Hand-over after the visit to the plant-hire customer

They hire out power to building sites that have no mains yet, and want a canopied diesel generator set that a site crew can place and run without an electrician.

**Output**
- 65 kVA at power factor 0.8, 400/230 V, 50 Hz, all day.
- Four five-pole IEC 60309 sockets: 16, 32, 63 and 125 A. Every one needs 30 mA leakage protection.
- Four hours at full load on one filling.

**Transport**
- At most 2,700 mm long, 1,150 mm wide and 1,400 mm high when shut, over everything that sticks out. Two must stand side by side on a lorry bed.
- At most 1,600 kg with fuel.
- It is lifted by a single crane hook without slings, hanging level enough to set down safely. It is also lifted from the side by a fork truck whose forks are 150 x 50 mm at 840 mm centres.

**Site**
- Outdoors all year, IP23, full output at 40 °C.
- It must start after a night at -10 °C. The depot has 230 V, 16 A outlets for sets on standby.
- Sound power at most 97 dB(A), or the town sites won't take it.
- Oil, fuel or coolant that leaks from the engine must not reach the soil. They want room for 40 L.

**Business**
- 300 sets a year.
- Works cost of about €16,000. They compare prices line by line, and they won't pay for tooling that such a volume can't carry.

Their fitters want filters, belt and battery within reach through doors. How we build it, and what we buy in, is open.

---

**What 65 kVA on a muddy site asks for**

65,000 / (1.73 x 400) = 94 A. I rate the set at 73 kVA, 105 A and 58.4 kW, so that the customer's full load is not its limit. With alternator losses estimated at 6 kW, the shaft carries 64.4 kW, or 410 N m at 1500 rpm. A bought 4.4 L turbocharged diesel gives 66 kW and 420 N m.

At an estimated 17 L/h, four hours take 68 L. For lifting I use 14 kN with fuel, which is 1,427 kg.

**One line of machinery, with the tank at its end**

From bearing cap to fan, engine and alternator measure about 1,590 mm. They can't stand across a width of 1,150, so they lie lengthwise, with the radiator behind the fan.

The tank could go under the engine, in the 642 mm between the fork tubes. Its lid would then be at 229 mm, the sump's floor is at 289, and the oil drain valve alone takes 58 of those 60 mm. A tray for leaks and the fuel fittings would need the engine raised, with 750 kg standing higher and only 140 mm of height in hand. I put the tank under the radiator instead, between 46 and 226 mm above the ground.

Inside it measures 674 x 774 x 177 mm, or 92 L: 87 L of fuel and room to swell. The pickup stands 15 mm off the floor, which leaves about 79 L to burn.

**Air that cools the alternator first**

A fan that sucks through the radiator would warm the air before it reaches the alternator. With 45 kW going into 1.5 m³/s (both estimates), the rise is 45 / (1.2 x 1.0 x 1.5) = 25 K. So the fan pushes. Air enters at the alternator's end, passes the engine and leaves through the radiator. A bulkhead stops hot air from returning.

The inlet slots add up to 0.32 m² and the outlets to 0.35 m². Slots are 11 mm wide, below the 12.5 mm that IP2X allows. A foam-lined baffle stands behind the whole inlet, because an open grille would let the noise straight out. Roofs, doors and most side panels carry foam; the silencer's surroundings get glass fibre.

**Holding a 1.2 mm air gap**

A two-bearing alternator needs a second bearing housing, an elastic coupling and an alignment job. The cost aim rules it out. Steel discs join a single-bearing rotor to the flywheel, on SAE 3 and 11.5 faces.

The frame's end rings are turned after welding, true to the core's bore. The spigots and the coupling discs, at rim and bore, have 0.1 mm of play on diameter, so the four fits at the coupling end can together shift the rotor by 0.2 mm.

Four poles give 50 Hz at 1500 rpm. Each phase has two paths of five 1.5 mm wires, 17.7 mm² in all, so 105 A makes 5.9 A/mm². Coils span 8 of a pole's 12 slots, which cancels the third harmonic that would otherwise load the neutral.

**Letting the engine shake, but not the radiator**

The power unit stands on four captive rubber mounts with stops at 2 mm. The radiator is bolted to the skid, so the fan moves inside a fixed shroud. At worst, rolling and yawing against the stops moves the fan sideways by 4/430 x 495 + 2 + 4/895 x 330 = 8 mm. The radial gap is 13 mm. A bellows takes the engine's movement in the exhaust.

**Four sockets and one leakage rule**

35 mm² feeders run through current transformers to a main breaker set to 105 A. The three smaller sockets have their own 30 mA breakers. The 125 A socket hangs directly on the bars, so the single link from neutral to earth passes through a toroid, whose relay trips the main breaker at 30 mA. A trip coil would need the 12 V supply, and without it would leave that socket unprotected. So the breaker has an undervoltage release, held in by an output of the relay that is live only while the relay has its supply and finds no leak. A lost supply opens the breaker too.

**One hook in the roof**

Two posts and a beam form a hoop bolted to the skid. The bar lies in a trough between two roofs, below roof level. It is 25 mm thick and spans 118 mm between cheeks. Taken as simply supported, 14,000 x 118 / 4 / 1,534 = 269 MPa, and 538 MPa with a factor of 2 for snatching. S355 would yield, so the bar is 42CrMo4, tempered to a yield of 750 MPa and welded with preheat.

For forks, two tubes cross the skid with 192 x 62 mm inside, at 842 mm centres.

**Processes for 300 a year**

Press tools for the doors alone might cost €100,000, or €330 a set in the first year. So the canopy is 2 mm DC01, laser cut, folded and powder coated. This asks for straight bends, an inside radius of one thickness and flanges that stop short of the next bend.

- Skid: S235, mostly 4 mm, folded and welded, with sawn sections where a stock profile serves.
- Exhaust: stainless 304, with mandrel-bent pipes.
- Adaptor and end shield: sand-cast iron, as patterns are cheap. The adaptor's air windows flare so that the pattern draws.
- Cores: stacked laminations. Coils are wound in place and impregnated.
- Filler pocket and stop-button shroud: injection moulded, with drafted walls.

I buy the engine, radiator, mounts, controller, breakers, sockets, hinges, latches and bearing.

**Order of assembly**

1. Weld and coat the skid; fit tank, deck and mounts.
2. Weld the bare core into its frame, turn the rings, then wind. Insert the rotor and close the end shield.
3. Couple alternator and engine, and lower both onto the mounts.
4. Fit radiator, guards, bulkhead and exhaust.
5. Fit the cabinet with its bench-built plates.
6. Bolt on hoop, panels, ends and roofs, then battery and doors.

**Check against the brief**

- 65 kVA: not shown yet. 52 kW, 6 kW of losses and 2 kW for the fan, the last two estimated, take 60 of the engine's 66 kW. A load test and the maker's continuous rating must confirm it. At 73 kVA the engine has only 1.6 kW left for that fan, so the top of the rating is missed by 0.4 kW: the rating must come down, or the engine be larger.
- Sockets: met, all four. 30 mA protection: met for the three smaller ones by their own breakers. For the 125 A socket, the time in which relay and main breaker open together has to be measured against the 0.3 s usual at 30 mA. Whether the undervoltage release rides out cranking has to be tested; whenever it has dropped out, the crew must switch the main breaker on again by hand. A leak at a small socket can also trip the main breaker and darken the site. The 125 A socket gives 105 A at most.
- Four hours: met by estimate, 79 / 17 = 4.6 h.
- Size: met. 2,408 long, 1,010 wide over the door buffers, and 1,260 high over the shut rain flap.
- 1,600 kg: met by estimate, 1,427 kg. The rating mass is 1,232 kg empty, but the parts add up to about 1,350 kg, so the first set must be weighed.
- Forks: met. Hook: the bar is strong enough; the rest of the hoop, its welds and level hanging are to be tested.
- IP23, 40 °C, cold start and 97 dB(A): to be tested. An intake heater, and a coolant heater and charger on a 16 A inlet, serve the cold start.
- Leaks: room met, 1.48 x 0.842 x 0.043 m less the collar round the oil drain hose = 53 L. Coverage missed: the drip floor ends about 110 mm short of the engine's front, and the tank has no tray. A second tray must go under the tank and reach back beneath the whole fork tube at the floor's edge, to catch both; its depth in the 46 mm there, and a drain for rain, have to be worked out.
- Doors: met for the battery, 353 mm long in a 500 mm doorway, and for the fuel and air filters, behind the front engine door and the rear alternator door. Oil filter missed: its 88 mm canister has about 82 mm between its head and the battery to come out by, so one of the two must move. Belt to be tested: it lies level with the doorway's edge, and the halves of two guards must come off first.
- €16,000: not costed; that has to be done line by line before an offer. Folded sheet, sand castings and the single bearing serve it; the two moulding tools work against it. Both parts must be folded from sheet, unless a quote shows that 300 sets a year carry the tools.

Two more weak spots: several cables hang without a tie, the mains cord for about 540 mm between its last clip and its inlet. They must be clipped, so that none chafes through on the steel; where the clips go, and how much slack the shaking engine needs, has to be worked out. The exhaust's natural frequencies, estimated at 11, 12, 31 and 36 Hz, lie on both sides of the engine's 25 Hz and need a running test.

The model below still lacks five changes: a rating that the engine can carry, room for the oil filter, the second tray, the cables' clips and the two parts in folded sheet. No set goes out to a site before the rating, the filter, the tray and the cables are put right, and no moulding tool is ordered unless the quote bears it out.

design.py (build123d, millimetres) builds the pieces and their assembly, and ends with product, the parts list, where each made piece names the folder of its shop programs. Its other words: bodies: what moves as one, the first standing still; joins: how the copies of a body hold; joints: a tree, each at 0 in the pose drawn; stops: copies that meet at the end of a range; loops: pins that close a linkage; couples: gears, screws, belts and cables; followers: pushed along until they touch; springs: their two ends; cables: drawn only; order: each copy with the way it comes from, and how far; show: about six seconds of the product at work; yearly: how many are made in a year; spec: the ratings, loads, sizes and flows of such a product; drives: what moves each axis; tools: tool points with their payload. Part 1 of 11:

FILE: design.py
"""Canopied diesel generator set, 73 kVA, 400 V, 50 Hz. Alternator to the left, radiator to the right, sockets toward -y."""

import math
from functools import cache
from typing import NamedTuple

from build123d import *


FRONT, REAR = SIDES = (-1, 1)
LEFT, RIGHT = ENDS = (-1, 1)
CLEARANCE = {4: 4.5, 5: 5.5, 6: 6.6, 8: 9, 10: 11, 12: 13.5}
PITCH = {4: 0.7, 5: 0.8, 6: 1, 8: 1.25, 10: 1.5, 12: 1.75}
OVERSIZE = {6: 8.5, 8: 12}  # holes that take up the play between the canopy and what stands on the skid
HEADS = {  # by thread: diameter, height, across the flats or the drive
    "Flange bolt": {8: (18, 8.1, 13), 12: (26.6, 11.5, 16)},
    "Bolt": {10: (18.5, 6.4, 16)},
    "Exhaust bolt": {8: (18, 8.1, 13)},
    "Terminal bolt": {6: (10, 7.5, 5)},
    "Button screw": {4: (7.6, 2.2, 2.5), 5: (9.5, 2.75, 3), 6: (10.5, 3.3, 4)},
    "Pan screw": {6: (12, 4.6, 6)},
    "Cap screw": {5: (8.5, 5, 4)},
    "Washer bolt": {10: (18, 6.4, 16)},
    "Nut": {4: (8.1, 3.2, 7), 5: (9.2, 4.7, 8)},
    "Flange nut": {5: (11.8, 5, 8), 6: (14.2, 6, 10), 8: (17.9, 8, 13), 10: (21.8, 10, 15), 12: (26, 12, 18)},
    "Exhaust nut": {8: (17.9, 8, 13)},
    "Weld nut": {8: (16.2, 6.5, 14), 12: (21.9, 10, 19)},
}
CLINCH_NUTS = {5: (8.7, 2), 6: (11, 4)}  # diameter, height
WELD_NUT_PLAY = 0.1  # DIN 929: the collar is d11
PILOTS = {"Clinch nut M5": 6.4, "Clinch nut M6": 8.7, "Stand-off M4x10": 7.1, "Stand-off M6x10": 8.7, "Stand-off M6x20": 8.7, "Weld nut M8": 10.5, "Weld nut M12": 14.8}  # what centres a captive nut in its hole
PILOT_H = 0.9
RELIEF = 0.5  # by which a flange stops short of the next bend
WELD_GAP = 0.3
LID_PLAY = 1.5  # between a folded lid and its box, each way: for the coat and four bends

# ---------------------------------------------------------------- Main sizes
NOSE_X = 1204
END_X = 1150
WALL_Y = 475
SKID_H = 300
EAVES_Z = 1190
ROOF_Z = 1250

# ---------------------------------------------------------------- Skid
PLATE = 4
RAIL_TOP = 80  # top flange
STEP_Z, STEP_IN = 200, 50  # under the upper band the web stands back
WEB_Y = WALL_Y - STEP_IN - PLATE
FOOT_X = 1100  # where the rail's foot ends and the nose strip begins
NOSE_CHAMFER, NOSE_KNEE_Z, NOSE_TIP_Z, NOSE_KNEE_R = 76, 240, 264, 24
RIB_X, RIB_T = 939, 6
FORK_XS, FORK_Z, FORK_W, FORK_H, FORK_Y = (-567, 275), 107, 200, 70, 440
SLEEVE_X, SLEEVE_D, SLEEVE_WALL, TOW_Z = -1066, 76, 3, 65
DRAIN_X, DRAIN_HOLE = 1043, 60
OIL_HOLE_X, OIL_HOLE_Z, OIL_HOLE = 71, 128, 28
END_MEMBER_Z, END_MEMBER_TOP, END_MEMBER_FOOT = 76, 50, 36
BEARER_XS, BEARER_W, BEARER_H, BEARER_T, BEARER_Y = (-880, -625, 270), 120, 50, 5, 466
BEARER_Z = STEP_Z + PLATE + BEARER_H
FLOOR_PACKER = (20, 780, 8)  # a flat bar on each fork tube, which carries the drip floor clear above the oil drain's boss
FLOOR_Z, FLOOR_END_X, FLOOR_LIP, FLOOR_DRAIN_Y = FORK_Z + FORK_H / 2 + FLOOR_PACKER[2], 336, 45, 100  # drip floor
FLOOR_COLLAR, FLOOR_COLLAR_Y, FLOOR_COLLAR_T = (60, 120), 18, 3  # round the oil drain hose, as high as the lip
ANCHOR_T, ANCHOR_R, ANCHOR_FROM, ANCHOR_TO = 8, 10, 9, 75  # stools under the lifting posts
DECK_XS, DECK_Y, DECK_T, DECK_FLANGE = (620, 1098), 426, 3, 36
DECK_Z = SKID_H + DECK_T

# ---------------------------------------------------------------- Tank, 87 litres and room to swell
TANK_XS, TANK_Y, TANK_ZS, TANK_T = (385, 1065), 390, (46, 226), 3  # the drain lies at its floor, 9 below the dip pipes' mouths
TANK_L, TANK_H = TANK_XS[1] - TANK_XS[0], TANK_ZS[1] - TANK_ZS[0]
TANK_EAR, TANK_BOLT_OUT, LEDGE, LEDGE_H, LEDGE_GAP = 34, 21, 40, 80, 3
TANK_BAFFLE_YS, TANK_BAFFLE_GAP, TANK_BAFFLE_CORNER, TANK_BAFFLE_HOLE = (-120, 120), 15, 45, 60
NECK_D, NECK_BORE, TANK_NECK_H, NECK_BEAD = 48, 42, 150, 1  # the neck ends 73 above the deck, with a bead that keeps the hose on
BOSS_D, BOSS_HOLE, BOSS_L, PLUG_D, PLUG_PITCH = 38, 30, 16, 20, 1.5

# ---------------------------------------------------------------- Canopy
SHEET = 2
BEND = 2 * SHEET  # outside radius
PANEL_TOP_Z = 1186  # behind the roof's skirt
PANEL_FLANGE, FLANGE_BOLT_IN = 45, 27
JAMB, LIP = 25, 15  # depth of the door rebate and the lip that carries the seal
LINTEL_Z, SILL_IN, SILL_BOLT_IN = 1147, 60, 45
CORNER_XS = (-END_X + SHEET, -988)
CONTROL_BAY = (CORNER_XS[1], -430)
SOCKET_PANEL_XS = (CONTROL_BAY[1], -168)
POST_XS = (SOCKET_PANEL_XS[1], -8)
ENGINE_BAY = (POST_XS[1], 492)
OUTLET_XS = (ENGINE_BAY[1], END_X - SHEET)
POST_X, POST_W = sum(POST_XS) / 2, POST_XS[1] - POST_XS[0]
POST_DEPTH, POST_FOOT_T, BEAM_DEPTH = 50, 10, 80
TROUGH_W, LIFT_BAR_D, LIFT_BAR_Z = 144, 25, 1228
CHEEK_T, CHEEK_FOOT, CHEEK_TOP, CHEEK_BEAD = 8, 880, 100, 5
FLASHING_H = 25  # stands behind each gable, and makes a gutter of the trough
GUSSET_L, GUSSET_TOE, GUSSET_T, GUSSET_HOLE, POST_BOLT_ZS = 140, 36, 6, 22, (370, 1110)
SKIRT_Z, ROOF_SCREW_Z = 1148, 1166
ROOF_XS = {LEFT: (-END_X - SHEET, POST_X - TROUGH_W / 2), RIGHT: (POST_X + TROUGH_W / 2, END_X + SHEET)}
ROOF_SCREW_XS = {"corner": (-1134, -1008), "control": (-960, -709, -458), "socket": (-403, -195), "engine": (18, 242, 466), "outlet": (519, 827, 1134)}
END_TOP_FLANGE, END_TOP_Y, END_FOOT_Y = 36, 405, 425
SLOT_L, SLOT_W, SLOT_PITCH = 110, 11, (125, 15)  # air slots, too narrow for a finger: 0.32 m2 in, 0.35 m2 out
SLOT_COLUMNS, SLOT_ROWS = 6, {LEFT: 4, RIGHT: 15}
GRILLE_ZS = {LEFT: range(413, 1100, 68), RIGHT: (460, 695)}
LOUVRE_Y, LOUVRE_T, LOUVRE_TAB, LOUVRE_OUT, LOUVRE_ABOVE = 375, 1.5, 10, 26, 29  # a blade at 45 degrees over each band of inlet slots
ROOF_GRILLE_X, ROOF_GRILLE_Y, ROOF_GRILLE_COUNT = 945, 85, (5, 22)
BAFFLE_ZS, BAFFLE_Y, BAFFLE_DEPTH, BAFFLE_FOOT = (360, 1122), 396, 145, 28  # behind all of the inlet
BAFFLE_WINDOW, BAFFLE_WINDOW_X, BAFFLE_WINDOWS = (90, 210), 68, 3  # in each of its sides
HATCH_D, HATCH_L, HATCH_W, HATCH_SCREW_Y = 140, 210, 170, 88  # over the radiator cap, with room for a hand
ACCESS_W, ACCESS_H, ACCESS_Z, ACCESS_LAP = 800, 810, 747, 26  # the opening in the outlet end, behind its screwed grille
LINING, DOOR_LINING, LINING_EDGE = 25, 20, 24  # flame-retardant foam
LINING_ZS = (450, 990)  # between the hinge nuts
ROOF_LINING_XS = {LEFT: (-1105, -175), RIGHT: (0, 600)}
BOW_W, BOW_FLANGE = 40, 18  # a hat section across the middle of each roof
HOT_LINING_X, HOT_LINING_W, HOT_LINING_ZS = 935, 320, (815, 1145)  # glass fibre round the silencer

# ---------------------------------------------------------------- Doors
DOOR_GAP, DOOR_DEPTH = 4, 18
BAY_H = LINTEL_Z - SKID_H
DOOR_Z = SKID_H + BAY_H / 2
HINGE_OUT, HINGE_SPAN = 6, 618  # pin from the wall's face; upper from lower hinge
LEAF_T, LEAF_W, LEAF_H, STRAP_L, STRAP_H = 2.5, 32, 66, 74, 42
KNUCKLE_D, KNUCKLE_H, PIN_D = 11, 76, 6
LEAF_HOLES, STRAP_HOLES = ((-20, -22), (-20, 22)), ((21, -10), (21, 10), (62, 0))
WINDOW_W, WINDOW_H, WINDOW_R, WINDOW_Z = 320, 225, 16, 958
PANE_T, PANE_LAP = 4, 15
LATCH_IN, CONTROL_LATCH_Z = 78, 696  # middle of the dish from the door's free edge
LATCH_H, LATCH_HEEL, LATCH_SHOULDER, LATCH_TIP, LATCH_T = 125, 51, -48, -80, 3
DISH_W, DISH_H, DISH_DEPTH = 70, 90, 18
LATCH_HOLES = ((41, -53), (41, 53), (-43, -53), (-43, 53))
TEE_X, TEE_L, TEE_D, TEE_PIVOT, TEE_FOLD = -20, 68, 11, (11, 6), 90  # the handle lies folded in its dish
SPINDLE_HUB_D, LATCH_TURN = 28, 90
SPINDLE_D, CAM_W, CAM_T, CAM_RAMP, CAM_LAP, KEY_BARREL_D = 12, 20, 5, (3, 7), 8, 20
BULB_FROM, SEAL_FROM, SEAL_TO = 2.5, 8, 17  # from the edge of the opening
SEAL_SQUEEZE, SEAL_GRIP = 2, 0.15  # by the door; on each face of the lip
KEY_CAP_X, KEY_CAP_D = -55, 32
BUFFER_XS, BUFFER_ZS = (-1119, 765), (415, 426)
BUFFER_D, BUFFER_TIP, BUFFER_H, BUFFER_SEAT = 36, 28, 30, 25

# ---------------------------------------------------------------- Fittings in the front wall
RECESS_X, RECESS_Z, RECESS_W, RECESS_H, RECESS_DEPTH = sum(SOCKET_PANEL_XS) / 2, 747, 156, 622, 85
RECESS_FRAME_W, RECESS_FRAME_H, RECESS_SCREW_PITCH = 208, 682, (188, 220)


class Outlet(NamedTuple):
    """An IEC 60309 panel socket, five poles, earth at six o'clock."""
    z: float
    flange: float
    holes: float
    length: float
    ring: float
    lid: float
    shroud: float  # the plug's shroud, outside
    shroud_bore: float
    pin_circle: float
    pin: float
    depth: float
    key: float


OUTLETS = {
    16: Outlet(969, 75, 60, 48, 82, 59, 56.1, 48.8, 26.5, 5, 37, 4.9),
    32: Outlet(837, 75, 60, 58, 95, 66, 63.4, 55.6, 30.3, 6, 45, 6.5),
    63: Outlet(695, 100, 80, 80, 106, 68, 69.5, 61.5, 36.5, 8, 67, 6),
    125: Outlet(529, 120, 100, 88, 120, 80, 81.5, 72.5, 42.5, 10, 71, 6),
}
OUTLET_FLANGE_T, LID_SWING, LID_T, LID_RIM, LID_H, LID_PANEL = 6, 100, 3, 9, 12, (30, 20)
STOP_Z, STOP_BEZEL, STOP_BEZEL_T, STOP_SCREWS, STOP_CUP_D, STOP_CUP_DEPTH, STOP_WALL = 983, 108, 3.5, 78, 84, 36, 3
STOP_HOLE, STOP_DISC_D, STOP_DISC_T, STOP_TRAVEL = 22.3, 60, 0.5, 5  # 22 mm device hole
RATING_W, RATING_H, RATING_T, RATING_Z = 127, 95, 0.8, 1088
POCKET_X, POCKET_Z, POCKET_W, POCKET_H, POCKET_DEPTH, POCKET_WALL = 949, 629, 152, 204, 112, 3
POCKET_SLOPE, POCKET_DRAFT, POCKET_CORNER, POCKET_FILLET = 30, 2, 9, 3
BEZEL_W, BEZEL_END_W, BEZEL_H, BEZEL_T = 197, 180, 250, 4
BEZEL_HOLES = ((-61, -115), (61, -115), (-88, 0), (88, 0), (-61, 115), (61, 115))
NECK_IN, NECK_DROP, NECK_TAIL, CAP_D, CAP_H = 61, 33, 60, 64, 24
CAP_SKIRT_Z, CAP_RIM, CAP_CROWN, CAP_FLUTES, CAP_LOCK_D, KEYHOLE = 9, 4, 10, 18, 16, (9, 2, 6)
POCKET_SHIELD_X, POCKET_SHIELD_Z, POCKET_SHIELD_SCREWS = 944, 913, 62
POCKET_SHIELD_W, POCKET_SHIELD_FOLDS = 190, ((0, 14), (0, -80), (135, -158), (135, -270))  # in from the wall and up from its screws

# ---------------------------------------------------------------- Control box
BOX_XS, BOX_ZS, BOX_FRONT_Y, BOX_BACK_Y, BOX_T = (-955, -465), (400, 1110), -401, -240, 1.5
BOX_W, BOX_H = BOX_XS[1] - BOX_XS[0], BOX_ZS[1] - BOX_ZS[0]
BOX_FACE_Y = BOX_FRONT_Y - BOX_T
BOX_LEG_Y, BOX_LEG_W, BOX_LEG_FLANGE, BOX_LEG_T, BOX_LEG_BOLTS = -330, 120, 56, 3, 80
FASCIA_XS, FASCIA_ZS = (-908, -568), (838, 1090)
FASCIA_PIN, FASCIA_HINGE_ZS, FASCIA_SWING = (-562, -408), (960, 1051), 150
BARREL_D, BARREL_H = 10, 32
FASCIA_LOCK_X, FASCIA_LOCK_ZS, FASCIA_LAP, LOCK_D = -882, (916, 1014), 8, 16
CONTROLLER_X, CONTROLLER_Z = -726, 964
CONTROLLER_W, CONTROLLER_H, CONTROLLER_END_H, CONTROLLER_T, CONTROLLER_CUTOUT = 216, 158, 150, 8, (184, 137)
DISPLAY, DISPLAY_AT, PAD_AT, KEY_ROW_Y, KEY_PITCH = (73, 37), (0, 24), (-67, 24), -47, 28.5
TRANSFER_KEYS, MIMIC_LENSES = ((-71, -18), (71, -18)), ((-60, -18), (-20, -22), (20, -22), (60, -18))
MODE_KEY_D, TRANSFER_KEY_D, ENTER_KEY_D, ARROW_KEY_RS, ARROW_KEY_ARC, KEY_H, LENS_D, LENS_OFF = 17, 13, 11, (9.5, 16), 64, 2.4, 2.5, 11.5
CONTROLLER_RIM, CONTROLLER_GROOVE, FACE_SUNK, DISPLAY_R, DISPLAY_SUNK, DISPLAY_T = 5.5, 1.5, 1.5, 1.5, 1.5, 1.5
COVER_W, COVER_H, COVER_Z, COVER_LAP = 460, 390, 615, 22
GEAR_Y, GEAR_W, GEAR_H, GEAR_FOOT = -326, 340, 330, 32  # plate for breakers and rails
BREAKER_X, BREAKER_Z, BREAKER, BREAKER_POLE, BREAKER_HOLES = -835, 665, (76, 130, 70), 25, (25, 90)
BREAKER_PADS, BREAKER_PAD_Z, BREAKER_NOSE = 115.7, 21, (24, 49)
SOCKET_BOX_XS, SOCKET_BOX_H, SOCKET_BOX_DEPTH, SOCKET_BOX_LIP = (BOX_XS[1], -207), 640, 134, 15
SOCKET_WINDOW, SOCKET_GASKET_W, SOCKET_GASKET_T, SOCKET_GASKET_FREE = (124, 588), 13, 4, 6
SOCKET_STAY_XS, SOCKET_STAY_L = (76, 114, 83), 690  # from the recess's middle: its edge on the box, its web, its edge behind the wall
TOP_STAY_T, TOP_STAY_FOOT, TOP_STAY_SCREWS = 3, 32, ((20, 92), (20, 126))  # x from the box's left side, y from the wall
TOP_STAY = ((-95, 10), (-40, 10), (-40, 42, 6), (40, 62, 6), (40, 140, 6), (0, 140, 6), (-20, 85, 6), (-95, 30, 6))  # round the door's seal and the inlet baffle

# ---------------------------------------------------------------- Circuits
PHASES = ("L1", "L2", "L3")
LIVE, CONDUCTORS = ("N", *PHASES), (*PHASES[::-1], "N", "PE")  # the feeders from the left; the bars from the top
WIRE_D = {1: 2, 1.5: 2.6, 2.5: 3, 4: 3.4, 6: 5, 16: 8, 25: 9.5, 35: 11, 50: 13}  # over the insulation, by mm2
LUGS = {4: (4, 3.2), 16: (7.5, 5.5), 25: (9, 7), 35: (10.6, 8.2), 50: (12.4, 10)}  # barrel and its bore, by mm2
RING_TERMINAL, RING_TERMINAL_H = 4, 14  # the smallest lug is cranked, to lie over another
BEND_RATIO = 3.2  # of a cable's bend radius to its diameter
BUSBAR_W, BUSBAR_T, BUSBAR_PITCH, BUSBAR_TOP_Z, BUSBAR_XS, RAIL_EARTH_X = 16, 4, 26, 570, (-862, -560), -700
BUSBAR_ZS = {name: BUSBAR_TOP_Z - k * BUSBAR_PITCH for k, name in enumerate(CONDUCTORS)}
POLE_XS = {name: BREAKER_X + k * BREAKER_POLE for k, name in enumerate(PHASES, -1)}
INSULATOR_D, INSULATOR_H, INSERTS = 22, 25, (9.5, 11.5)
RISER_W, RISER_PIN, SPACER_BORE, SPACER_L = 12, 8, 7, 8
FEEDER_PITCH, FEEDER_BACK_Y, FEEDER_TOP_Z, CT_WINDOW, CT_WINDOW_OUT = 48, -205, 1180, 21, 45
HAT_W, HAT_TROUGH, HAT_SLOT, HAT_PITCH, HOOK = 35, 27, (15, 5.3), 25, 5.5  # DIN rail, EN 60715
LOW_HAT, DEEP_HAT = (7.5, 1), (15, 1.5)  # depth, thickness
MOUTH_DEPTH, COMB_OUT, COMB_PIN, COVER_WINDOW_H, TOGGLE_SWING = 10, 12, (4, 11.5, 1.5), 46, 60
CONTROL_PLATE_XS, CONTROL_PLATE_ZS, CONTROL_PLATE_OFF, CONTROL_PLATE_SCREWS = (-916, -512), (805, 1099), 10, (332, 200)
DUCT_W, DUCT_DEPTH, DUCT_WALL, DUCT_PITCH, DUCT_SLOT, DUCT_XS, DUCT_ZS = 26, 40, 1.5, 6, 3.6, (-907, -541), (825, 945, 1081)
UPRIGHT_X = DUCT_XS[1] + DUCT_W / 2
ENTRY_X, HEATER_ENTRY_Z, HARNESS_Z, STOP_ENTRY_Z = -490, 853, 889, 1030
GLAND_D, GLAND_HOLE, GLAND_BORE, GLAND_FLATS, GLAND_H, GLAND_THREAD, GLAND_SEAL_L = 20, 20.3, 14, 25, 27, 9, 10  # M20 x 1.5
WAY_W, WAY_L, WAY_Y, WAY_ZS, STOP_WAY, GROMMET_WALL = 32, 140, -360, (518, 768), 18, 3
INLET_FLANGE, INLET_FLANGE_T, INLET_SCREWS, INLET_HOLE, INLET_HOOD_L = 62, 5, 47, 44, 36
MAINS_INLET_Y, MAINS_INLET_Z, BEARER_CLIP = -100, 240, (38, -397)  # outside, between the skid's left noses; its cord lies on the bearers
TOROID_X, TOROID_D, TOROID_L, TOROID_H, TOROID_FOOT, TOROID_SCREWS = -770, 44, 20, 25, (60, 24, 3), 44  # on the control box's floor
FEED_FUSE_X, FEED_FUSE, FEED_FUSE_TAB, FEED_IN_H = 315, (40, 16, 20), 16, 30
BOARD, BOARD_Y, BOARD_OFF, BOARD_SCREWS = (176, 52, 10), -60, 20, (96, 36)
REGULATOR, REGULATOR_T, REGULATOR_R, REGULATOR_Z, REGULATOR_OFF, REGULATOR_SCREWS = (130, 90), 1.6, 3, 806, 10, (118, 78)
SENSED, REGULATOR_WAYS, REGULATOR_WAY_Y = ("N", "L3"), {"field -": -39.5, "field +": -32, "N": 9.5, "L3": 17, "Z2": 32, "Z1": 39.5}, 38
ISOLATOR_X, ISOLATOR_Y, ISOLATOR_Z, ISOLATOR_D, ISOLATOR_DEPTH, ISOLATOR_STUDS, ISOLATOR_SCREWS = 442, -385, 450, 50, 51, 28, 68
BRACKET_T, BRACKET_W, BRACKET_FOOT, STUD_COLLAR = 5, 70, 35, (18, 6)
STUD_L, CLAMP_ARM, CLAMP_H, P_CLIP_WALL, P_CLIP_EAR, P_CLIP_T = 20, 25, 35, 2.3, 6.5, 1.6
HARNESS_D, LEAD_D, CORD_D = 13, 8, 9  # sleeves and sheaths
CORD_CLIP_Z, POST_COVER, POST_COVER_WALL = 715, (68, 36, 22), 1.5
EARTH_STUD_L, EARTH_FLANGE_D, STUD_FLANGE = 15, 13, 1
BOND_XS, BOND_Z = (-262, -435), 1024  # the earth link from the sockets' pan to their box
LOOM_HOLDERS, LOOM_OFF = ((-600, 1015), (-618, 905)), 12.5  # on the fascia's back


class Module(NamedTuple):
    """A device for the DIN rail; depths count from the rail's face."""
    width: float
    height: float
    shoulder: float
    nose: float
    depth: float
    ways: tuple = (0,)  # where its terminals lie, above and below
    mouth: float = 4
    entry: float = 20
    toggle: float = 0


MODULES = {
    "End stop": Module(6, 44, 24, 24, 32, ()),
    "Rail terminal": Module(6, 48, 31.5, 33, 42),
    "Earth terminal": Module(12, 56, 34, 33, 45, mouth=9, entry=14),
    "Relay": Module(18, 70, 30, 30, 62, (-6, 6)),
    "Leakage relay": Module(17.5, 85, 44, 45, 60, (-5.5, 0, 5.5)),
    "Battery charger": Module(54, 85, 44, 45, 60, (-18, -6, 6, 18)),
    "Current transformer": Module(FEEDER_PITCH, 44, 28, 30, 70, (-9, 9)),
    "Mains breaker": Module(36, 85, 44, 45, 68, (-9, 9), toggle=7),
    **dict.fromkeys(("Sensing fuse", "Control fuse", "Relay fuse"), Module(18, 81, 44, 45, 60)),
    **{f"Breaker {amps} A": Module(72, 85, 44, 45, 68, (-27, -9, 9, 27), 9, 26.5, 7) for amps in (16, 32, 63)},
}
BRANCHES = {16: (2.5, 814), 32: (6, 793), 63: (16, 762)}  # by amperes: mm2, and the level of the top core
MEASURING = (*PHASES, "N", *(f"current {name}" for name in PHASES), "current common")
MAINS = ("mains L", "mains N", "earth", "heater L", "heater N")
SIGNALS = ("battery -", "supply", "stop", "fuel output", "fuel hold", "start output", "preheat output", "fuel", "start", "preheat", "charge", "oil", "coolant", "level", "speed", "common")
STRIP_WAYS = (*MAINS, *MEASURING, "battery +", *SIGNALS)
RELAYS = {"fuel": "fuel hold", "start": "start output", "preheat": "preheat output"}  # each with the terminal that feeds its coil

# ---------------------------------------------------------------- Engine, from the face of its flywheel housing
MOUNT_Y, MOUNT_D, MOUNT_H, MOUNT_PLATE, MOUNT_STUD = 215, 75, 50, 3, 37  # as high as it stands under its 1.8 kN
MOUNT_TRAVEL, MOUNT_BOSS_D, MOUNT_BOSS_H = 2, 56, 9  # its cup stops the core after this travel, in every direction
SHAFT_HEIGHT = 225
FACE_X, AXIS_Z = -280, BEARER_Z + MOUNT_H + SHAFT_HEIGHT
SAE_OD, SAE_BORE, SAE_CIRCLE = 451, 409.6, 428.6  # SAE 3 housing
DISC_D, DISC_CIRCLE, DISC_OFFSET = 352.4, 333.4, 39.6  # SAE 11.5 flywheel
BLOCK_XS, CRANKCASE_Y, BARRELS_Y, HEAD_ZS, TIMING_X = (120, 680), 150, 110, (330, 430), 725
BORE, STROKE, CYLINDER_PITCH, ROD_L, FIRING = 105, 127, 125, 200, (0, 540, 180, 360)  # crank degrees, in the order 1-3-4-2
CYLINDER_XS, MAIN_XS = ([sum(BLOCK_XS) / 2 + (k - (count - 1) / 2) * CYLINDER_PITCH for k in range(count)] for count in (4, 5))
MAIN_W, CRANKPIN_D, CRANKPIN_W, COUNTERWEIGHT_R, CRANK_ROOM, CRANK_NOSE_D, OIL_FILM = 30, 66, 40, 98, 120, 50, 0.1
GUDGEON_D, SMALL_END_W, SKIRT_L, CROWN_H = 36, 34, 35, HEAD_ZS[0] - 1 - ROD_L - STROKE / 2
JACKET_ZS, JACKET_D, BARREL_WALL, OIL_GALLERY, AIR_GALLERY = (185, 318), 148, 8, (-88, 150), (45, 402)
CAMSHAFT, CAM_JOURNAL_D, CAM_BASE_R, CAM_NOSE_R, TAPPET_D, PUSH_ROD_D = (86, 150), 50, 18, 4, 20, 9
VALVE_OFF, VALVE_D, VALVE_THROAT, VALVE_STEM_D, VALVE_TIP_Z, VALVE_PEAKS = 26, 42, 36, 9, 482, (450, 270)  # inlet and exhaust, crank degrees after firing
VALVE_XS = [x + k * VALVE_OFF for x in CYLINDER_XS for k in (-1, 1)]
VALVE_SPRING_D, VALVE_SPRING_WIRE, VALVE_SPRING_TURNS, VALVE_SPRING_L = 28, 4, 6, 42  # 52 long when free
ROCKER_SHAFT, ROCKER_SHAFT_D, ROCKER_W, ROCKER_COVER_YS, ROCKER_COVER_H = (50, 490), 20, 22, (-32, 108), 84
GEAR_MODULE, GEAR_XS, GEAR_BORE, IMPELLER_XS, IMPELLER_D = 3, (684, 698), 30, (704, 720), 80
TEETH = {"Crankshaft": 21, "Lower idler": 43, "Camshaft": 42, "Upper idler": 41, "Injection gear": 42}
CRANK_FLANGE_D, GEROTOR_D, PUMP_SHAFT_D, WATER_WAYS = 110, 84, 25, [(x, -32) for x in MAIN_XS]
PORT_D, EXHAUST_PORT_Z, MANIFOLD, TURBO_FOOT_Z = 30, 355, (160, 325), 345
INJECTION_PUMP, INJECTOR_D, INJECTOR_SEAT, INJECTOR_TILT = (-175, 240), 17, 116, 25
SUMP_RAIL_Z, SUMP_DEPTH, SUMP_WALL, STARTER, OIL_FILTER, FUEL_FILTER = -80, 160, 3, (-203, 60), (420, 70), (390, 300)
DIPSTICK_Z, DIPSTICK_TILT, DIPSTICK_L = -50, 35, 190  # it leans toward the rear door, and draws out below the heat guard
JOURNAL_D, BELT_X, BELT_W, BELT_T, BELT_ROOT = 76, 758, 13, 8, 7.5  # V-belt, section A
CRANK_PULLEY, FAN_PULLEY, CHARGER_PULLEY = (0, 0, 160), (0, 270, 128), (225, 130, 68)  # y, z, diameter
FAN_X, FAN_D, FAN_DEPTH, FAN_BLADES, FAN_HUB_D, FAN_WEB = 830, 460, 50, 7, 150, 4
TURBO_Y, TURBO_Z, TURBO_INLET_X, TURBO_OUTLET_X = 215, 420, 150, 375
CLEANER_XS, CLEANER_D, AIR_BORE = (-280, 20), 180, 60
WATER_X, WATER_BORE, HOSE_WALL, HOSE_GRIP, SPIGOT_L = 702, 38, 5, 0.6, 35
OUTLET_Y, OUTLET_Z, INLET_X, INLET_Y, INLET_Z = -60, 470, 718, -190, 125  # mouths of the coolant spigots
ENGINE_FOOT_T, ENGINE_FOOT_W, ENGINE_FOOT_H, ENGINE_FOOT_BOLTS = 8, 110, 260, (64, 60)
ENGINE_FOOT_R, FOOT_GUSSET_W, FOOT_GUSSET_TIP = 10, 86, 10
RING_GEAR_D, RING_GEAR_XS, RING_GEAR_TEETH = 396, (78, 95), 126
CHARGER_D, TENSION_ARM_X, TENSION_ARM_Z, STOP_SOLENOID = 128, 700, 210, (540, -255, 240)
BELT_GUARD = ((-100, -100), (50, -100), (280, 105), (280, 165), (45, 355), (-100, 355))  # y, z
BELT_GUARD_POSTS, BELT_GUARD_POST_L, BELT_GUARD_DEPTH, BELT_GUARD_EYE = ((-30, 105), (-30, 176), (85, 100), (85, 176)), 55, 47, 92
BELT_GUARD_SLOTS = ((-48, -40, 5), (-48, 45, 5), (48, 20, 5), (175, 138, 7))  # y, z, how many
HEAT_GUARD_XS, HEAT_GUARD_Y, HEAT_GUARD_ZS, HEAT_GUARD_FOOT, HEAT_GUARD_TOP = (250, 610), 305, (280, 505), 44, 150

# ---------------------------------------------------------------- Alternator, along its axis from the same face
STATOR_OD, STATOR_BORE, CORE_ZS, AIR_GAP = 380, 260, (205, 455), 1.2
SLOTS, STATOR_SLOT_W, STATOR_SLOT_H, SLOT_MOUTH, TOOTH_TIP = 48, 10.5, 29, 3, 2
CORE_L, STATOR_SLOT_R = CORE_ZS[1] - CORE_ZS[0], STATOR_BORE / 2 + TOOTH_TIP + STATOR_SLOT_H / 2
LINER, LINER_OUT, SLOT_WEDGE_T, OVERHANG, END_TURNS_R = 0.3, 5, 2, 55, (136, 173)
WINDING_RS, AUXILIARY_T = (STATOR_SLOT_R - STATOR_SLOT_H / 2 + SLOT_WEDGE_T, STATOR_SLOT_R + STATOR_SLOT_H / 2 - LINER), 1.5
POLES, POLE_W, POLE_ROOT, SHOE_W, SHOE_UNDER, COIL_EYE_R, POLE_LINER = 4, 80, 54, 150, 98, 5, 0.5
SHOE_CROWN_R = 122  # smaller than the bore: the air gap opens to 2.6 at the tips, which rounds the field
DAMPER_D, DAMPER_R, DAMPER_ANGLES, DAMPER_T, DAMPER_OUT = 8, 119, (-21, -7, 7, 21), 3, 5
COIL_BUILD, COIL_ROD_D, COIL_ROD_Y, POLE_WEDGE_T, POLE_WEDGE_L, RESIN_GAP = 28, 10, 22, 4, 180, 0.1
COIL_RS, COIL_EYE = (POLE_ROOT + POLE_LINER, SHOE_UNDER - POLE_LINER), (POLE_W + 2 * POLE_LINER, CORE_L + 2 * (DAMPER_T + COIL_EYE_R))
COIL_SIDE, COIL_END = (size / 2 + COIL_BUILD for size in COIL_EYE)
SHELL_BORE, SHELL_T, SHELL_ZS = 404, 4, (146, 544)
SHELL_R = SHELL_BORE / 2 + SHELL_T
RING_OD, RING_T, RING_CIRCLE = 456, 16, 432
FRAME_ZS = (SHELL_ZS[0] - RING_T, SHELL_ZS[1] + RING_T)
FRAME_BARS, FRAME_BAR_W = 6, 30
CRADLE_W, CRADLE_Y, CRADLE_T, CRADLE_H = 120, 255, 6, 105
EYE_Z, EYE_T, EYE_HOLE = 245, 12, 40
ADAPTOR_BORE, ADAPTOR_FLANGE, BLOWER_EYE, BLOWER_EYE_T = 388, 12, 280, 8
SPIGOT_H, SPIGOT_PLAY, LEAD_IN, DRAFT = 5, 0.1, (0.6, 2), 2  # lead-in: across and along the axis
VENT_ZS, VENT_ARC, SCREEN_ARC, SCREEN_T, SCREEN_LAP = (22, 108), 100, 120, 1.5, 3
VENT_ANGLE, VENT_W, VENT_FLARE, VENT_RS = 27, 144, 30, (170, 206)
SHIELD_FLANGE, SHIELD_BACK_Z, SHIELD_WALL, BEARING_BOSS_D, BEARING_SHOULDER = 12, 693, 10, 144, 100
INTAKES, INTAKE_R, INTAKE_W, INTAKE_ARC, INTAKE_SCREEN_DS = 6, 175, 30, 32, (314, 400)
SHIELD_BARREL_D, HAND_HOLE_W, HAND_HOLE_ZS, HAND_HOLE_ARC, HAND_SCREEN_ARC = 294, 140, (614, 678), 56, 76  # an opening at each side, for changing the diodes
BREATHERS, BREATHER_D, BREATHER_CIRCLE = 24, 10, 192
BEARING, BEARING_Z = (50, 110, 27), 670  # 6310
BEARING_SEAT, BEARING_FLOAT = BEARING[1] + 0.02, 3  # H7: the crankshaft locates the rotor, so the outer ring slides, with room behind it
O_RING, O_RING_GROOVE, O_RING_Z = 3, (BEARING[1] + 4.8, 4), BEARING_Z + BEARING[2] / 2  # keeps the outer ring from creeping round; its groove's diameter and width
CIRCLIP_Z = BEARING_Z + BEARING[2]
CAP_Z, CAP_T, CAP_CIRCLE = 707, 3, 127
DISC_T, CLAMP_RING_T, HUB_D, HUB_CIRCLE, HUB_FLANGE, HUB_NECK_D, HUB_END_Z = 1.5, 5, 150, 120, 28, 100, 50
HUB_Z = 2 * DISC_T - DISC_OFFSET
DISC_WASHER_T = 3  # lifts a bolt's head out of the flywheel's recess, for a ring spanner
HUB_BORE, ROTOR_BORE, EXCITER_BORE, SHRINK = 70, 75, 75, 0.04
KEY, HUB_KEY_Z, FAN_KEY_Z, KEY_DEPTH, KEYWAY_DEPTH = (20, 12, 50), 0, 82, 7.5, 4.9  # DIN 6885
BLOWER_D, BLOWER_ZS, BLOWER_BLADES, BLOWER_WALL, BLADE_L = 370, (HUB_END_Z, 114), 12, 5, 66
EXCITER_OD, EXCITER_PRESS, EXCITER_D, EXCITER_GAP, EXCITER_ZS = 284, 0.09, 190, 0.7, (530, 590)
EXCITER_POLES, EXCITER_POLE_W, EXCITER_SHOE_W, EXCITER_YOKE, EXCITER_SLOTS = 8, 36, 54, 18, 24
ARMATURE_SLOT_W, ARMATURE_SLOT_H, ARMATURE_OVERHANG = 9, 18, 22
EXCITER_L, ARMATURE_SLOT_R = EXCITER_ZS[1] - EXCITER_ZS[0], EXCITER_D / 2 - TOOTH_TIP - ARMATURE_SLOT_H / 2
EXCITER_COIL_RS, EXCITER_COIL_BUILD, END_INSULATOR_T, END_INSULATOR_RIM = (102, 120), 13, 3, 5
CORE_COAT, LACING_W = 0.3, 4  # the epoxy that insulates the exciter's slots and poles; the turns of the tape that closes the slots
RECTIFIER_Z, RECTIFIER_BORE, RECTIFIER_D, RECTIFIER_T, RECTIFIER_LEAD_R = 616, 65, 156, 12, 47  # outboard of the exciter, with 15 of room to unscrew a diode
DRIVE_PIN_D, DRIVE_PIN_L, DRIVE_PIN_IN, DRIVE_SLOT_R = 6, 14, 10, 37  # stands in the shaft, and turns the hub by its keyway
DIODE_R, DIODE_ANGLES, DIODE_STUD, DIODE_H, VARISTOR_D = 62, (-32, 0, 32), 11, 18, 20
SINK_W, SINK_T, SINK_ARC, SINK_SCREW_ANGLE = 28, 6, 140, 60
SINK_Z = RECTIFIER_Z + RECTIFIER_T
BRIDGE_POLES, FIELD_LUG_TURN = ("bridge +", "bridge -"), 132  # each lug points at its lead's hole in the hub
CIRCLIPS = {50: (47, 2, 5.1), 65: (62, 2.5, 6.3)}  # DIN 471 by shaft: groove, thickness, width
GROOVE_PLAY, UNDERCUT, CENTRE_HOLE = 0.15, (2.5, 0.3), 8
SHAFT_ZS, COLLAR_D = (-DISC_OFFSET - CLAMP_RING_T, CIRCLIP_Z + 7), 84
SEATS = (  # ground: diameter, from its shoulder, to its free end, diameter of the land beyond
    (HUB_BORE + SHRINK, BLOWER_ZS[1], HUB_Z, HUB_BORE - 0.1),
    (ROTOR_BORE + SHRINK, CORE_ZS[1], CORE_ZS[0], ROTOR_BORE - 1),
    (EXCITER_BORE + SHRINK, *EXCITER_ZS, EXCITER_BORE - 1),
    (RECTIFIER_BORE + SHRINK, RECTIFIER_Z, SINK_Z, RECTIFIER_BORE - 0.2),
    (BEARING[0] + 0.01, BEARING_Z, CIRCLIP_Z, BEARING[0] - 0.2),  # k5
)
GROOVES = ((RECTIFIER_BORE, SINK_Z), (BEARING[0], CIRCLIP_Z))
TERMINAL_BOX, TERMINAL_BOX_Z, TERMINAL_FLOOR, SADDLE_T = (280, 220, 150), 425, 216, 6
LEAD_HOLE, LEAD_Z = 50, 480
AUXILIARY_VOLTS = 80  # Z1 to Z2, the regulator's supply: 16 turns of full pitch, at 5 V a turn
WINDINGS = {  # turns of a coil, or conductors in a slot
    "Stator winding": {"kind": "slots", "axis": "Z", "slots": SLOTS, "turns": 14, "wire": 1.5, "strands": 5, "paths": 2, "amps": 105},  # two layers, slots 1 to 9: 2/3 pitch
    "Auxiliary winding": {"kind": "slots", "axis": "Z", "slots": POLES, "turns": 8, "wire": 0.9, "cover": "glass", "amps": 2},
    "Exciter winding": {"kind": "slots", "axis": "Z", "slots": EXCITER_SLOTS, "turns": 14, "wire": 1.5, "strands": 2, "amps": 20},
    "Pole coil": {"kind": "bobbin", "axis": "X", "turns": 150, "wire": 2.5, "amps": 26},  # 2.25 ohm hot; 6 A at no load, 25 A at full load
    "Exciter coil": {"kind": "bobbin", "axis": "X", "turns": 224, "wire": 0.9, "amps": 2},  # 16 ohm hot; 1.9 A at full load, and 4.2 A for seconds doubles the main field
}

# ---------------------------------------------------------------- Cooling, exhaust, battery
RADIATOR_XS, CORE_Y, RADIATOR_Y, MATRIX_ZS, HEADER_H = (655, 740), 280, 300, (500, 1080), 70
RADIATOR_X = sum(RADIATOR_XS) / 2
RADIATOR_CAP_X, DRAIN_COCK_Y = RADIATOR_X - 15, -240  # fingers pass between the cap and the bulkhead
STAY_Z, STAY_T, STAY_H, STAY_FLANGE, STAY_END, STAY_SLOT = 1105, 3, 44, 24, 20, 16  # an angle from each side of the radiator's top to a lug on the lifting beam
STAY_LUG, STAY_XS = (60, 36, 6), (POST_XS[1] + 40, RADIATOR_X)
BULKHEAD_GAP, CLEAT_ZS, CLEAT_H, CLEAT_FOOT, CLEAT_LEG, CLEAT_BOLT_IN = 3, (400, 1110), 60, 30, 50, 33  # the bulkhead stands clear of the side walls, bolted to two cleats on each
BOTTLE, BOTTLE_Y, BOTTLE_Z, BOTTLE_SCREWS = (100, 130, 88), -372, 913, 62  # on the bulkhead, inside the engine door
FAN_Z = AXIS_Z + FAN_PULLEY[1]
SHROUD_X, SHROUD_T, SHROUD_LAP, SHROUD_BORE, SHROUD_RING_L = 610, 1.5, 35, 484, 45
GUARD_X, GUARD_LAP, GUARD_SLOT, GUARD_EYE, GUARD_PLAY = 525, 22, 8, 96, 0.25
GUARD_T, GUARD_WEB, GUARD_SPOKES, GUARD_SPLIT = 3, 3, 12, 1  # fan guard and belt guard are in halves, which come off sideways for a change of belt
BAND_ARC, BAND_SLOT, BAND_SLOTS, BAND_SLOT_ARC = 179.5, (6, 30), 76, 171
GUARD_D = SHROUD_BORE + 4 * SHROUD_T + 2 * GUARD_PLAY
PIPE_D, PIPE_WALL, PIPE_R, PIPE_Y, PIPE_Z = 60.3, 3, 120, 375, AXIS_Z + TURBO_Z
GAS_FLANGE, GAS_FLANGE_T, GAS_BOLTS, GAS_JOINT_X, GASKET_T = 104, 8, 74, 795, 1
BELLOWS_X, BELLOWS_L, PIPE_KINK_X = FACE_X + TURBO_OUTLET_X + GASKET_T + GAS_FLANGE_T, 200, 410
LAGGING, PIPE_PLATE, PIPE_PLATE_T, PIPE_PLATE_SCREWS, PIPE_PLAY = 25, (140, 80), 1.5, (80, 138), 4
SILENCER_X, SILENCER_YS, SILENCER_D = 990, (-175, 245), 240

SILENCER_Y, SILENCER_L = sum(SILENCER_YS) / 2, SILENCER_YS[1] - SILENCER_YS[0]
PACKING_L, PACKING_BORE, SILENCER_LINER_T = (SILENCER_L - SHEET) / 2, SILENCER_D - 2 * (SHEET + LAGGING), 1
SILENCER_LINER_L, LINER_SLOT, LINER_SLOT_PITCH = PACKING_L - 2, (6, 50), 62  # it ends short of the baffle, with room to grow
SUPPORT_IN, SUPPORT_HOLE, SUPPORT_CIRCLE = (SILENCER_LINER_L + LINER_SLOT_PITCH) / 2, 34, 122  # from the cap: between two rows of the liner's slots
HANGER_T, HANGER_W, HANGER_H, HANGER_SHELF, HANGER_BOLTS = 3, 104, 84, 40, 50  # on the bulkhead, under the exhaust pipe
U_BOLT_D, U_BOLT_OUT, U_BOLT_L, U_BOLT_THREAD = 8, 25, 48, 25
U_BOLT_R = (PIPE_D + U_BOLT_D) / 2
SILENCER_LEG_YS, SILENCER_LEG_W, SILENCER_LEG_T, SILENCER_LEG_FOOT = (-110, 140), 160, 3, 50
SILENCER_LEG_FLANGE, GUIDE_Z, GUIDE_SLOPE, GUIDE_REACH, GUIDE_W, GUIDE_EDGE = 28, 540, 14, (-228, 108), 560, 20
TAIL_Y, TAIL_Z, TAIL_HOLE, FLAP_PIN, FLAP_SWING = -315, ROOF_Z + 2, 146, (-42, 3), 70
TAIL_CUP_D, TAIL_CUP_H, TAIL_CUP_DRAIN = 139.7, 34, 6
BATTERY, BATTERY_X, BATTERY_Y, BATTERY_Z = (353, 175, 190), 196, -348, 320  # in the engine doorway, above its sill
BATTERY_POSTS = ((-145, -56), (145, -56))
TRAY_T, TRAY_LIP, TRAY_TONGUE_W, TRAY_HOLE, TRAY_STOOL_W, TRAY_POST_W, TRAY_POST_TOP = 3, 16, 144, 28, 100, 80, 40
STRAP_W, STRAP_BOLT_X, STRAP_TOE = 40, 195, 14
POST_FEET, POST_H, POST_WELL = (19.5, 17.9), 17, 22  # battery posts + and -, taper 1 in 9
FUEL_BORE, OIL_BORE, THIN_HOSE_WALL, BARB_L, BARB_LAP, TAIL_HEX = 8, 12, 3, 24, 22, 6
FUEL_Y, DIP_XS, DIP_L, LIFT_PUMP, RETURN_PORT = -250, (450, 505), 168, (535, 80), (610, 300)
SUMP_DRAIN_Y, VALVE_L, VALVE_PLUG_D, OVERFLOW_Z, BOTTLE_CAP = 60, 34, 17, 1170, (0, -3, RADIATOR_CAP_X - RADIATOR_XS[1])


# ---------------------------------------------------------------- Places
def facing(point, way, across=None):
    """A place whose z points along way."""
    return Location(Plane(point, x_dir=across or ((0, 1, 0) if way[0] else (1, 0, 0)), z_dir=way))


def on_wall(x, z, side=FRONT, out=0):
    return facing((x, side * (WALL_Y + out), z), (0, side, 0))


def grid(at, pitch, count=(2, 2)):
    return [at * Pos((i - (count[0] - 1) / 2) * pitch[0], (k - (count[1] - 1) / 2) * pitch[1]) for i in range(count[0]) for k in range(count[1])]


def circle(at, diameter, count, start=0.5):
    """Places on a bolt circle, astride the centre lines."""
    return [at * Rot(0, 0, 360 * (k + start) / count) * Pos(diameter / 2, 0) for k in range(count)]


def panel_at(xs, side):
    return Pos(xs[0], side * WALL_Y, SKID_H)


def side_at(x, side, z):
    """A place in the face of a side wall, with y pointing inward."""
    return Pos(x, side * WALL_Y, z) * Rot(0, 0, 90 + 90 * side)


def end_at(end, z, y=0):
    """A place in the face of an end wall, with x pointing inward."""
    return Pos(end * END_X, y, z) * Rot(0, 0, 90 + 90 * end)


FLIP = Rot(180, 0, 0)
OUTWARD = Rot(90, 0, 0)  # turns z out of a wall whose y points inward


class Door(NamedTuple):
    """A door's own frame lies in the wall's face at the hinge line: x toward the latch, y inward."""
    copy: str
    lining: str
    panel: str
    bay: tuple
    side: int
    hinged: int
    latch_z: float = DOOR_Z

    @property
    def width(self):
        return self.bay[1] - self.bay[0] - 2 * DOOR_GAP

    @property
    def at(self):
        x = self.bay[self.hinged > 0] - self.hinged * DOOR_GAP / 2
        return facing((x, self.side * WALL_Y, DOOR_Z), (0, 0, self.side * self.hinged), (-self.hinged, 0, 0))

    @property
    def middle(self):
        return self.at * Pos(DOOR_GAP / 2 + self.width / 2, 0, 0)

    @property
    def latch(self):
        return self.middle * Pos(self.width / 2 - LATCH_IN, 0, self.latch_z - DOOR_Z)

    @property
    def hinges(self):
        return [self.at * Pos(0, 0, k * HINGE_SPAN / 2) for k in (-1, 1)]

    @property
    def buffer(self):
        return on_wall(BUFFER_XS[self.hinged > 0], BUFFER_ZS[self.hinged > 0], self.side)

    @property
    def swing(self):
        """The angle at which the door's face meets its buffer."""
        reach, rise = abs(self.buffer.position.X - self.at.position.X) - BUFFER_TIP / 2, BUFFER_H - HINGE_OUT
        return round(180 - math.degrees(math.atan2(rise, reach) - math.asin(HINGE_OUT / math.hypot(rise, reach))), 1)


DOORS = {
    "control door": Door("Control door-1", "Control door lining-1", "Corner panel-1", CONTROL_BAY, FRONT, LEFT, CONTROL_LATCH_Z),
    "engine door": Door("Engine door-1", "Engine door lining-1", "Filler panel-1", ENGINE_BAY, FRONT, RIGHT),
    "alternator door": Door("Alternator door-1", "Alternator door lining-1", "Rear corner panel-1", CONTROL_BAY, REAR, LEFT),
    "rear engine door": Door("Engine door-2", "Engine door lining-2", "Rear outlet panel-1", ENGINE_BAY, REAR, RIGHT),
}
RAIL_AT = {side: Pos(0, side * WALL_Y, 0) for side in SIDES}
BEARERS_AT = [Pos(x, 0, BEARER_Z) for x in BEARER_XS]
MOUNTS_AT = [Pos(x, side * MOUNT_Y, BEARER_Z) for x in BEARER_XS[1:] for side in SIDES]
POSTS_AT = [side_at(POST_X, side, SKID_H) for side in SIDES]
GUSSETS_AT = [at * Pos(end * (POST_W / 2 - PLATE - GUSSET_T / 2), 2 * PLATE, BAY_H - 2 * PLATE) for at in POSTS_AT for end in ENDS]
TANK_AT = Pos(sum(TANK_XS) / 2, 0, TANK_ZS[1])
LEDGES_AT = [TANK_AT * Rot(0, 0, 90 - 90 * end) * Pos(TANK_L / 2 + LEDGE_GAP, 0, 0) * FLIP for end in ENDS]
DRAIN_AT = facing((DRAIN_X, -TANK_Y, TOW_Z), (0, -1, 0))
FLOOR_DRAIN_AT = facing((-END_X, FLOOR_DRAIN_Y, FLOOR_Z + SHEET + PLUG_D / 2), (-1, 0, 0))
DECK_AT = Pos(DECK_XS[0], 0, DECK_Z)
ROOF_AT = {end: Pos(ROOF_XS[end][0], 0, ROOF_Z) for end in ENDS}
HATCH_AT = Pos(RADIATOR_CAP_X, 0, ROOF_Z)
ACCESS_AT = facing((END_X, 0, ACCESS_Z), (1, 0, 0))
BOWS_AT = {end: Pos(sum(xs) / 2, 0, ROOF_Z - SHEET) for end, xs in ROOF_LINING_XS.items()}
ROOF_LININGS_AT = {end: grid(BOWS_AT[end], ((xs[1] - xs[0] + BOW_W) / 2 + BOW_FLANGE, 0), (2, 1)) for end, xs in ROOF_LINING_XS.items()}
RECESS_AT = on_wall(RECESS_X, RECESS_Z)
RECESS_PAN_AT = RECESS_AT * Pos(0, 0, -RECESS_DEPTH - SHEET)
OUTLET_AT = {amps: on_wall(RECESS_X, outlet.z, out=-RECESS_DEPTH) for amps, outlet in OUTLETS.items()}
STOP_AT = on_wall(POST_X, STOP_Z)
BUTTON_AT = STOP_AT * Pos(0, 0, STOP_DISC_T - STOP_CUP_DEPTH)
POCKET_AT = on_wall(POCKET_X, POCKET_Z)
NECK_IN_POCKET = Pos(0, -NECK_DROP, -NECK_IN) * Rot(-POCKET_SLOPE, 0, 0)
NECK_AT = POCKET_AT * NECK_IN_POCKET
FILLER_KNEE = (NECK_AT * Pos(0, 0, -NECK_TAIL - 50)).position
TANK_NECK_AT = Pos(FILLER_KNEE.X, FILLER_KNEE.Y, TANK_ZS[1])
POCKET_SHIELD_AT = side_at(POCKET_SHIELD_X, FRONT, POCKET_SHIELD_Z) * Pos(0, SHEET)
BOTTLE_AT = facing((RADIATOR_XS[1], BOTTLE_Y, BOTTLE_Z), (1, 0, 0))
BOX_AT = facing((sum(BOX_XS) / 2, BOX_BACK_Y, sum(BOX_ZS) / 2), (0, -1, 0))
BOX_FRONT_AT = BOX_AT * Pos(0, 0, BOX_BACK_Y - BOX_FRONT_Y)
BOX_LEGS_AT = [Pos(x, BOX_LEG_Y, BEARER_Z) for x in BEARER_XS[:2]]
FASCIA_AT = facing((sum(FASCIA_XS) / 2, BOX_FACE_Y, sum(FASCIA_ZS) / 2), (0, -1, 0))
FASCIA_HINGES_AT = [Pos(*FASCIA_PIN, z) for z in FASCIA_HINGE_ZS]
LOCKS_AT = [facing((FASCIA_LOCK_X, BOX_FACE_Y - SHEET, z), (0, -1, 0)) for z in FASCIA_LOCK_ZS]
CONTROLLER_AT = facing((CONTROLLER_X, BOX_FACE_Y - SHEET, CONTROLLER_Z), (0, -1, 0))
KEYS_AT = CONTROLLER_AT * Pos(0, 0, CONTROLLER_T - FACE_SUNK)
KEY_ROW = grid(KEYS_AT * Pos(0, KEY_ROW_Y), (KEY_PITCH, 0), (6, 1))
LENSES_AT = [*(at * Pos(LENS_OFF, 0) for at in KEY_ROW[:-1]), *(KEYS_AT * Pos(*at) for at in MIMIC_LENSES)]
LOOM_HOLDERS_AT = [facing((x, BOX_FACE_Y, z), (0, 1, 0)) for x, z in LOOM_HOLDERS]
COVER_AT = facing((sum(BOX_XS) / 2, BOX_FACE_Y, COVER_Z), (0, -1, 0))
GEAR_AT = COVER_AT * Pos(0, 0, BOX_FACE_Y - GEAR_Y)
BREAKER_AT = facing((BREAKER_X, GEAR_Y, BREAKER_Z), (0, -1, 0))
ENGINE_AT = Pos(FACE_X, 0, AXIS_Z)
ENGINE_FEET_AT = [Pos(BEARER_XS[2], side * CRANKCASE_Y, AXIS_Z - SHAFT_HEIGHT) * Rot(0, 0, 90 - 90 * side) for side in SIDES]
FOOT_GUSSETS_AT = [at * Pos(end * (ENGINE_FOOT_W / 2 - PLATE), ENGINE_FOOT_T, ENGINE_FOOT_T) for at in ENGINE_FEET_AT for end in ENDS]
CRANK_AT, FAN_PULLEY_AT, CHARGER_AT = (facing((FACE_X, y, AXIS_Z + z), (1, 0, 0)) for y, z, _ in (CRANK_PULLEY, FAN_PULLEY, CHARGER_PULLEY))
FAN_AT = FAN_PULLEY_AT * Pos(0, 0, FAN_X)
THROWS = [round(math.cos(math.radians(angle))) for angle in FIRING]  # up or down
CRANKPINS_AT = [ENGINE_AT * Pos(x, 0, throw * STROKE / 2) for x, throw in zip(CYLINDER_XS, THROWS)]
PISTONS_AT = [at * Pos(0, 0, ROD_L) for at in CRANKPINS_AT]
VALVES_AT, ROCKERS_AT, PUSH_RODS_AT = ([ENGINE_AT * Pos(x, *place) for x in VALVE_XS] for place in ((0, HEAD_ZS[1]), ROCKER_SHAFT, (CAMSHAFT[0], CAMSHAFT[1] + CAM_BASE_R)))
INJECTORS = [Pos(x, -8, HEAD_ZS[0] + 3) * Rot(INJECTOR_TILT, 0, 0) for x in CYLINDER_XS]
DIPSTICK = Pos(CYLINDER_XS[2], CRANKCASE_Y, DIPSTICK_Z) * Rot(-DIPSTICK_TILT, 0, 0)
BELT_GUARD_POSTS_AT = [CRANK_AT * Pos(y, z, TIMING_X + SHROUD_T) for y, z in BELT_GUARD_POSTS]
BELT_GUARD_AT = CRANK_AT * Pos(0, 0, TIMING_X + BELT_GUARD_POST_L + 2 * SHROUD_T)
HEAT_GUARD_AT = ENGINE_AT * Pos(sum(HEAT_GUARD_XS) / 2, BARRELS_Y, HEAT_GUARD_ZS[0])
RADIATOR_AT = Pos(RADIATOR_X, 0, DECK_Z)
SHROUD_AT = facing((SHROUD_X, 0, FAN_Z), (1, 0, 0))
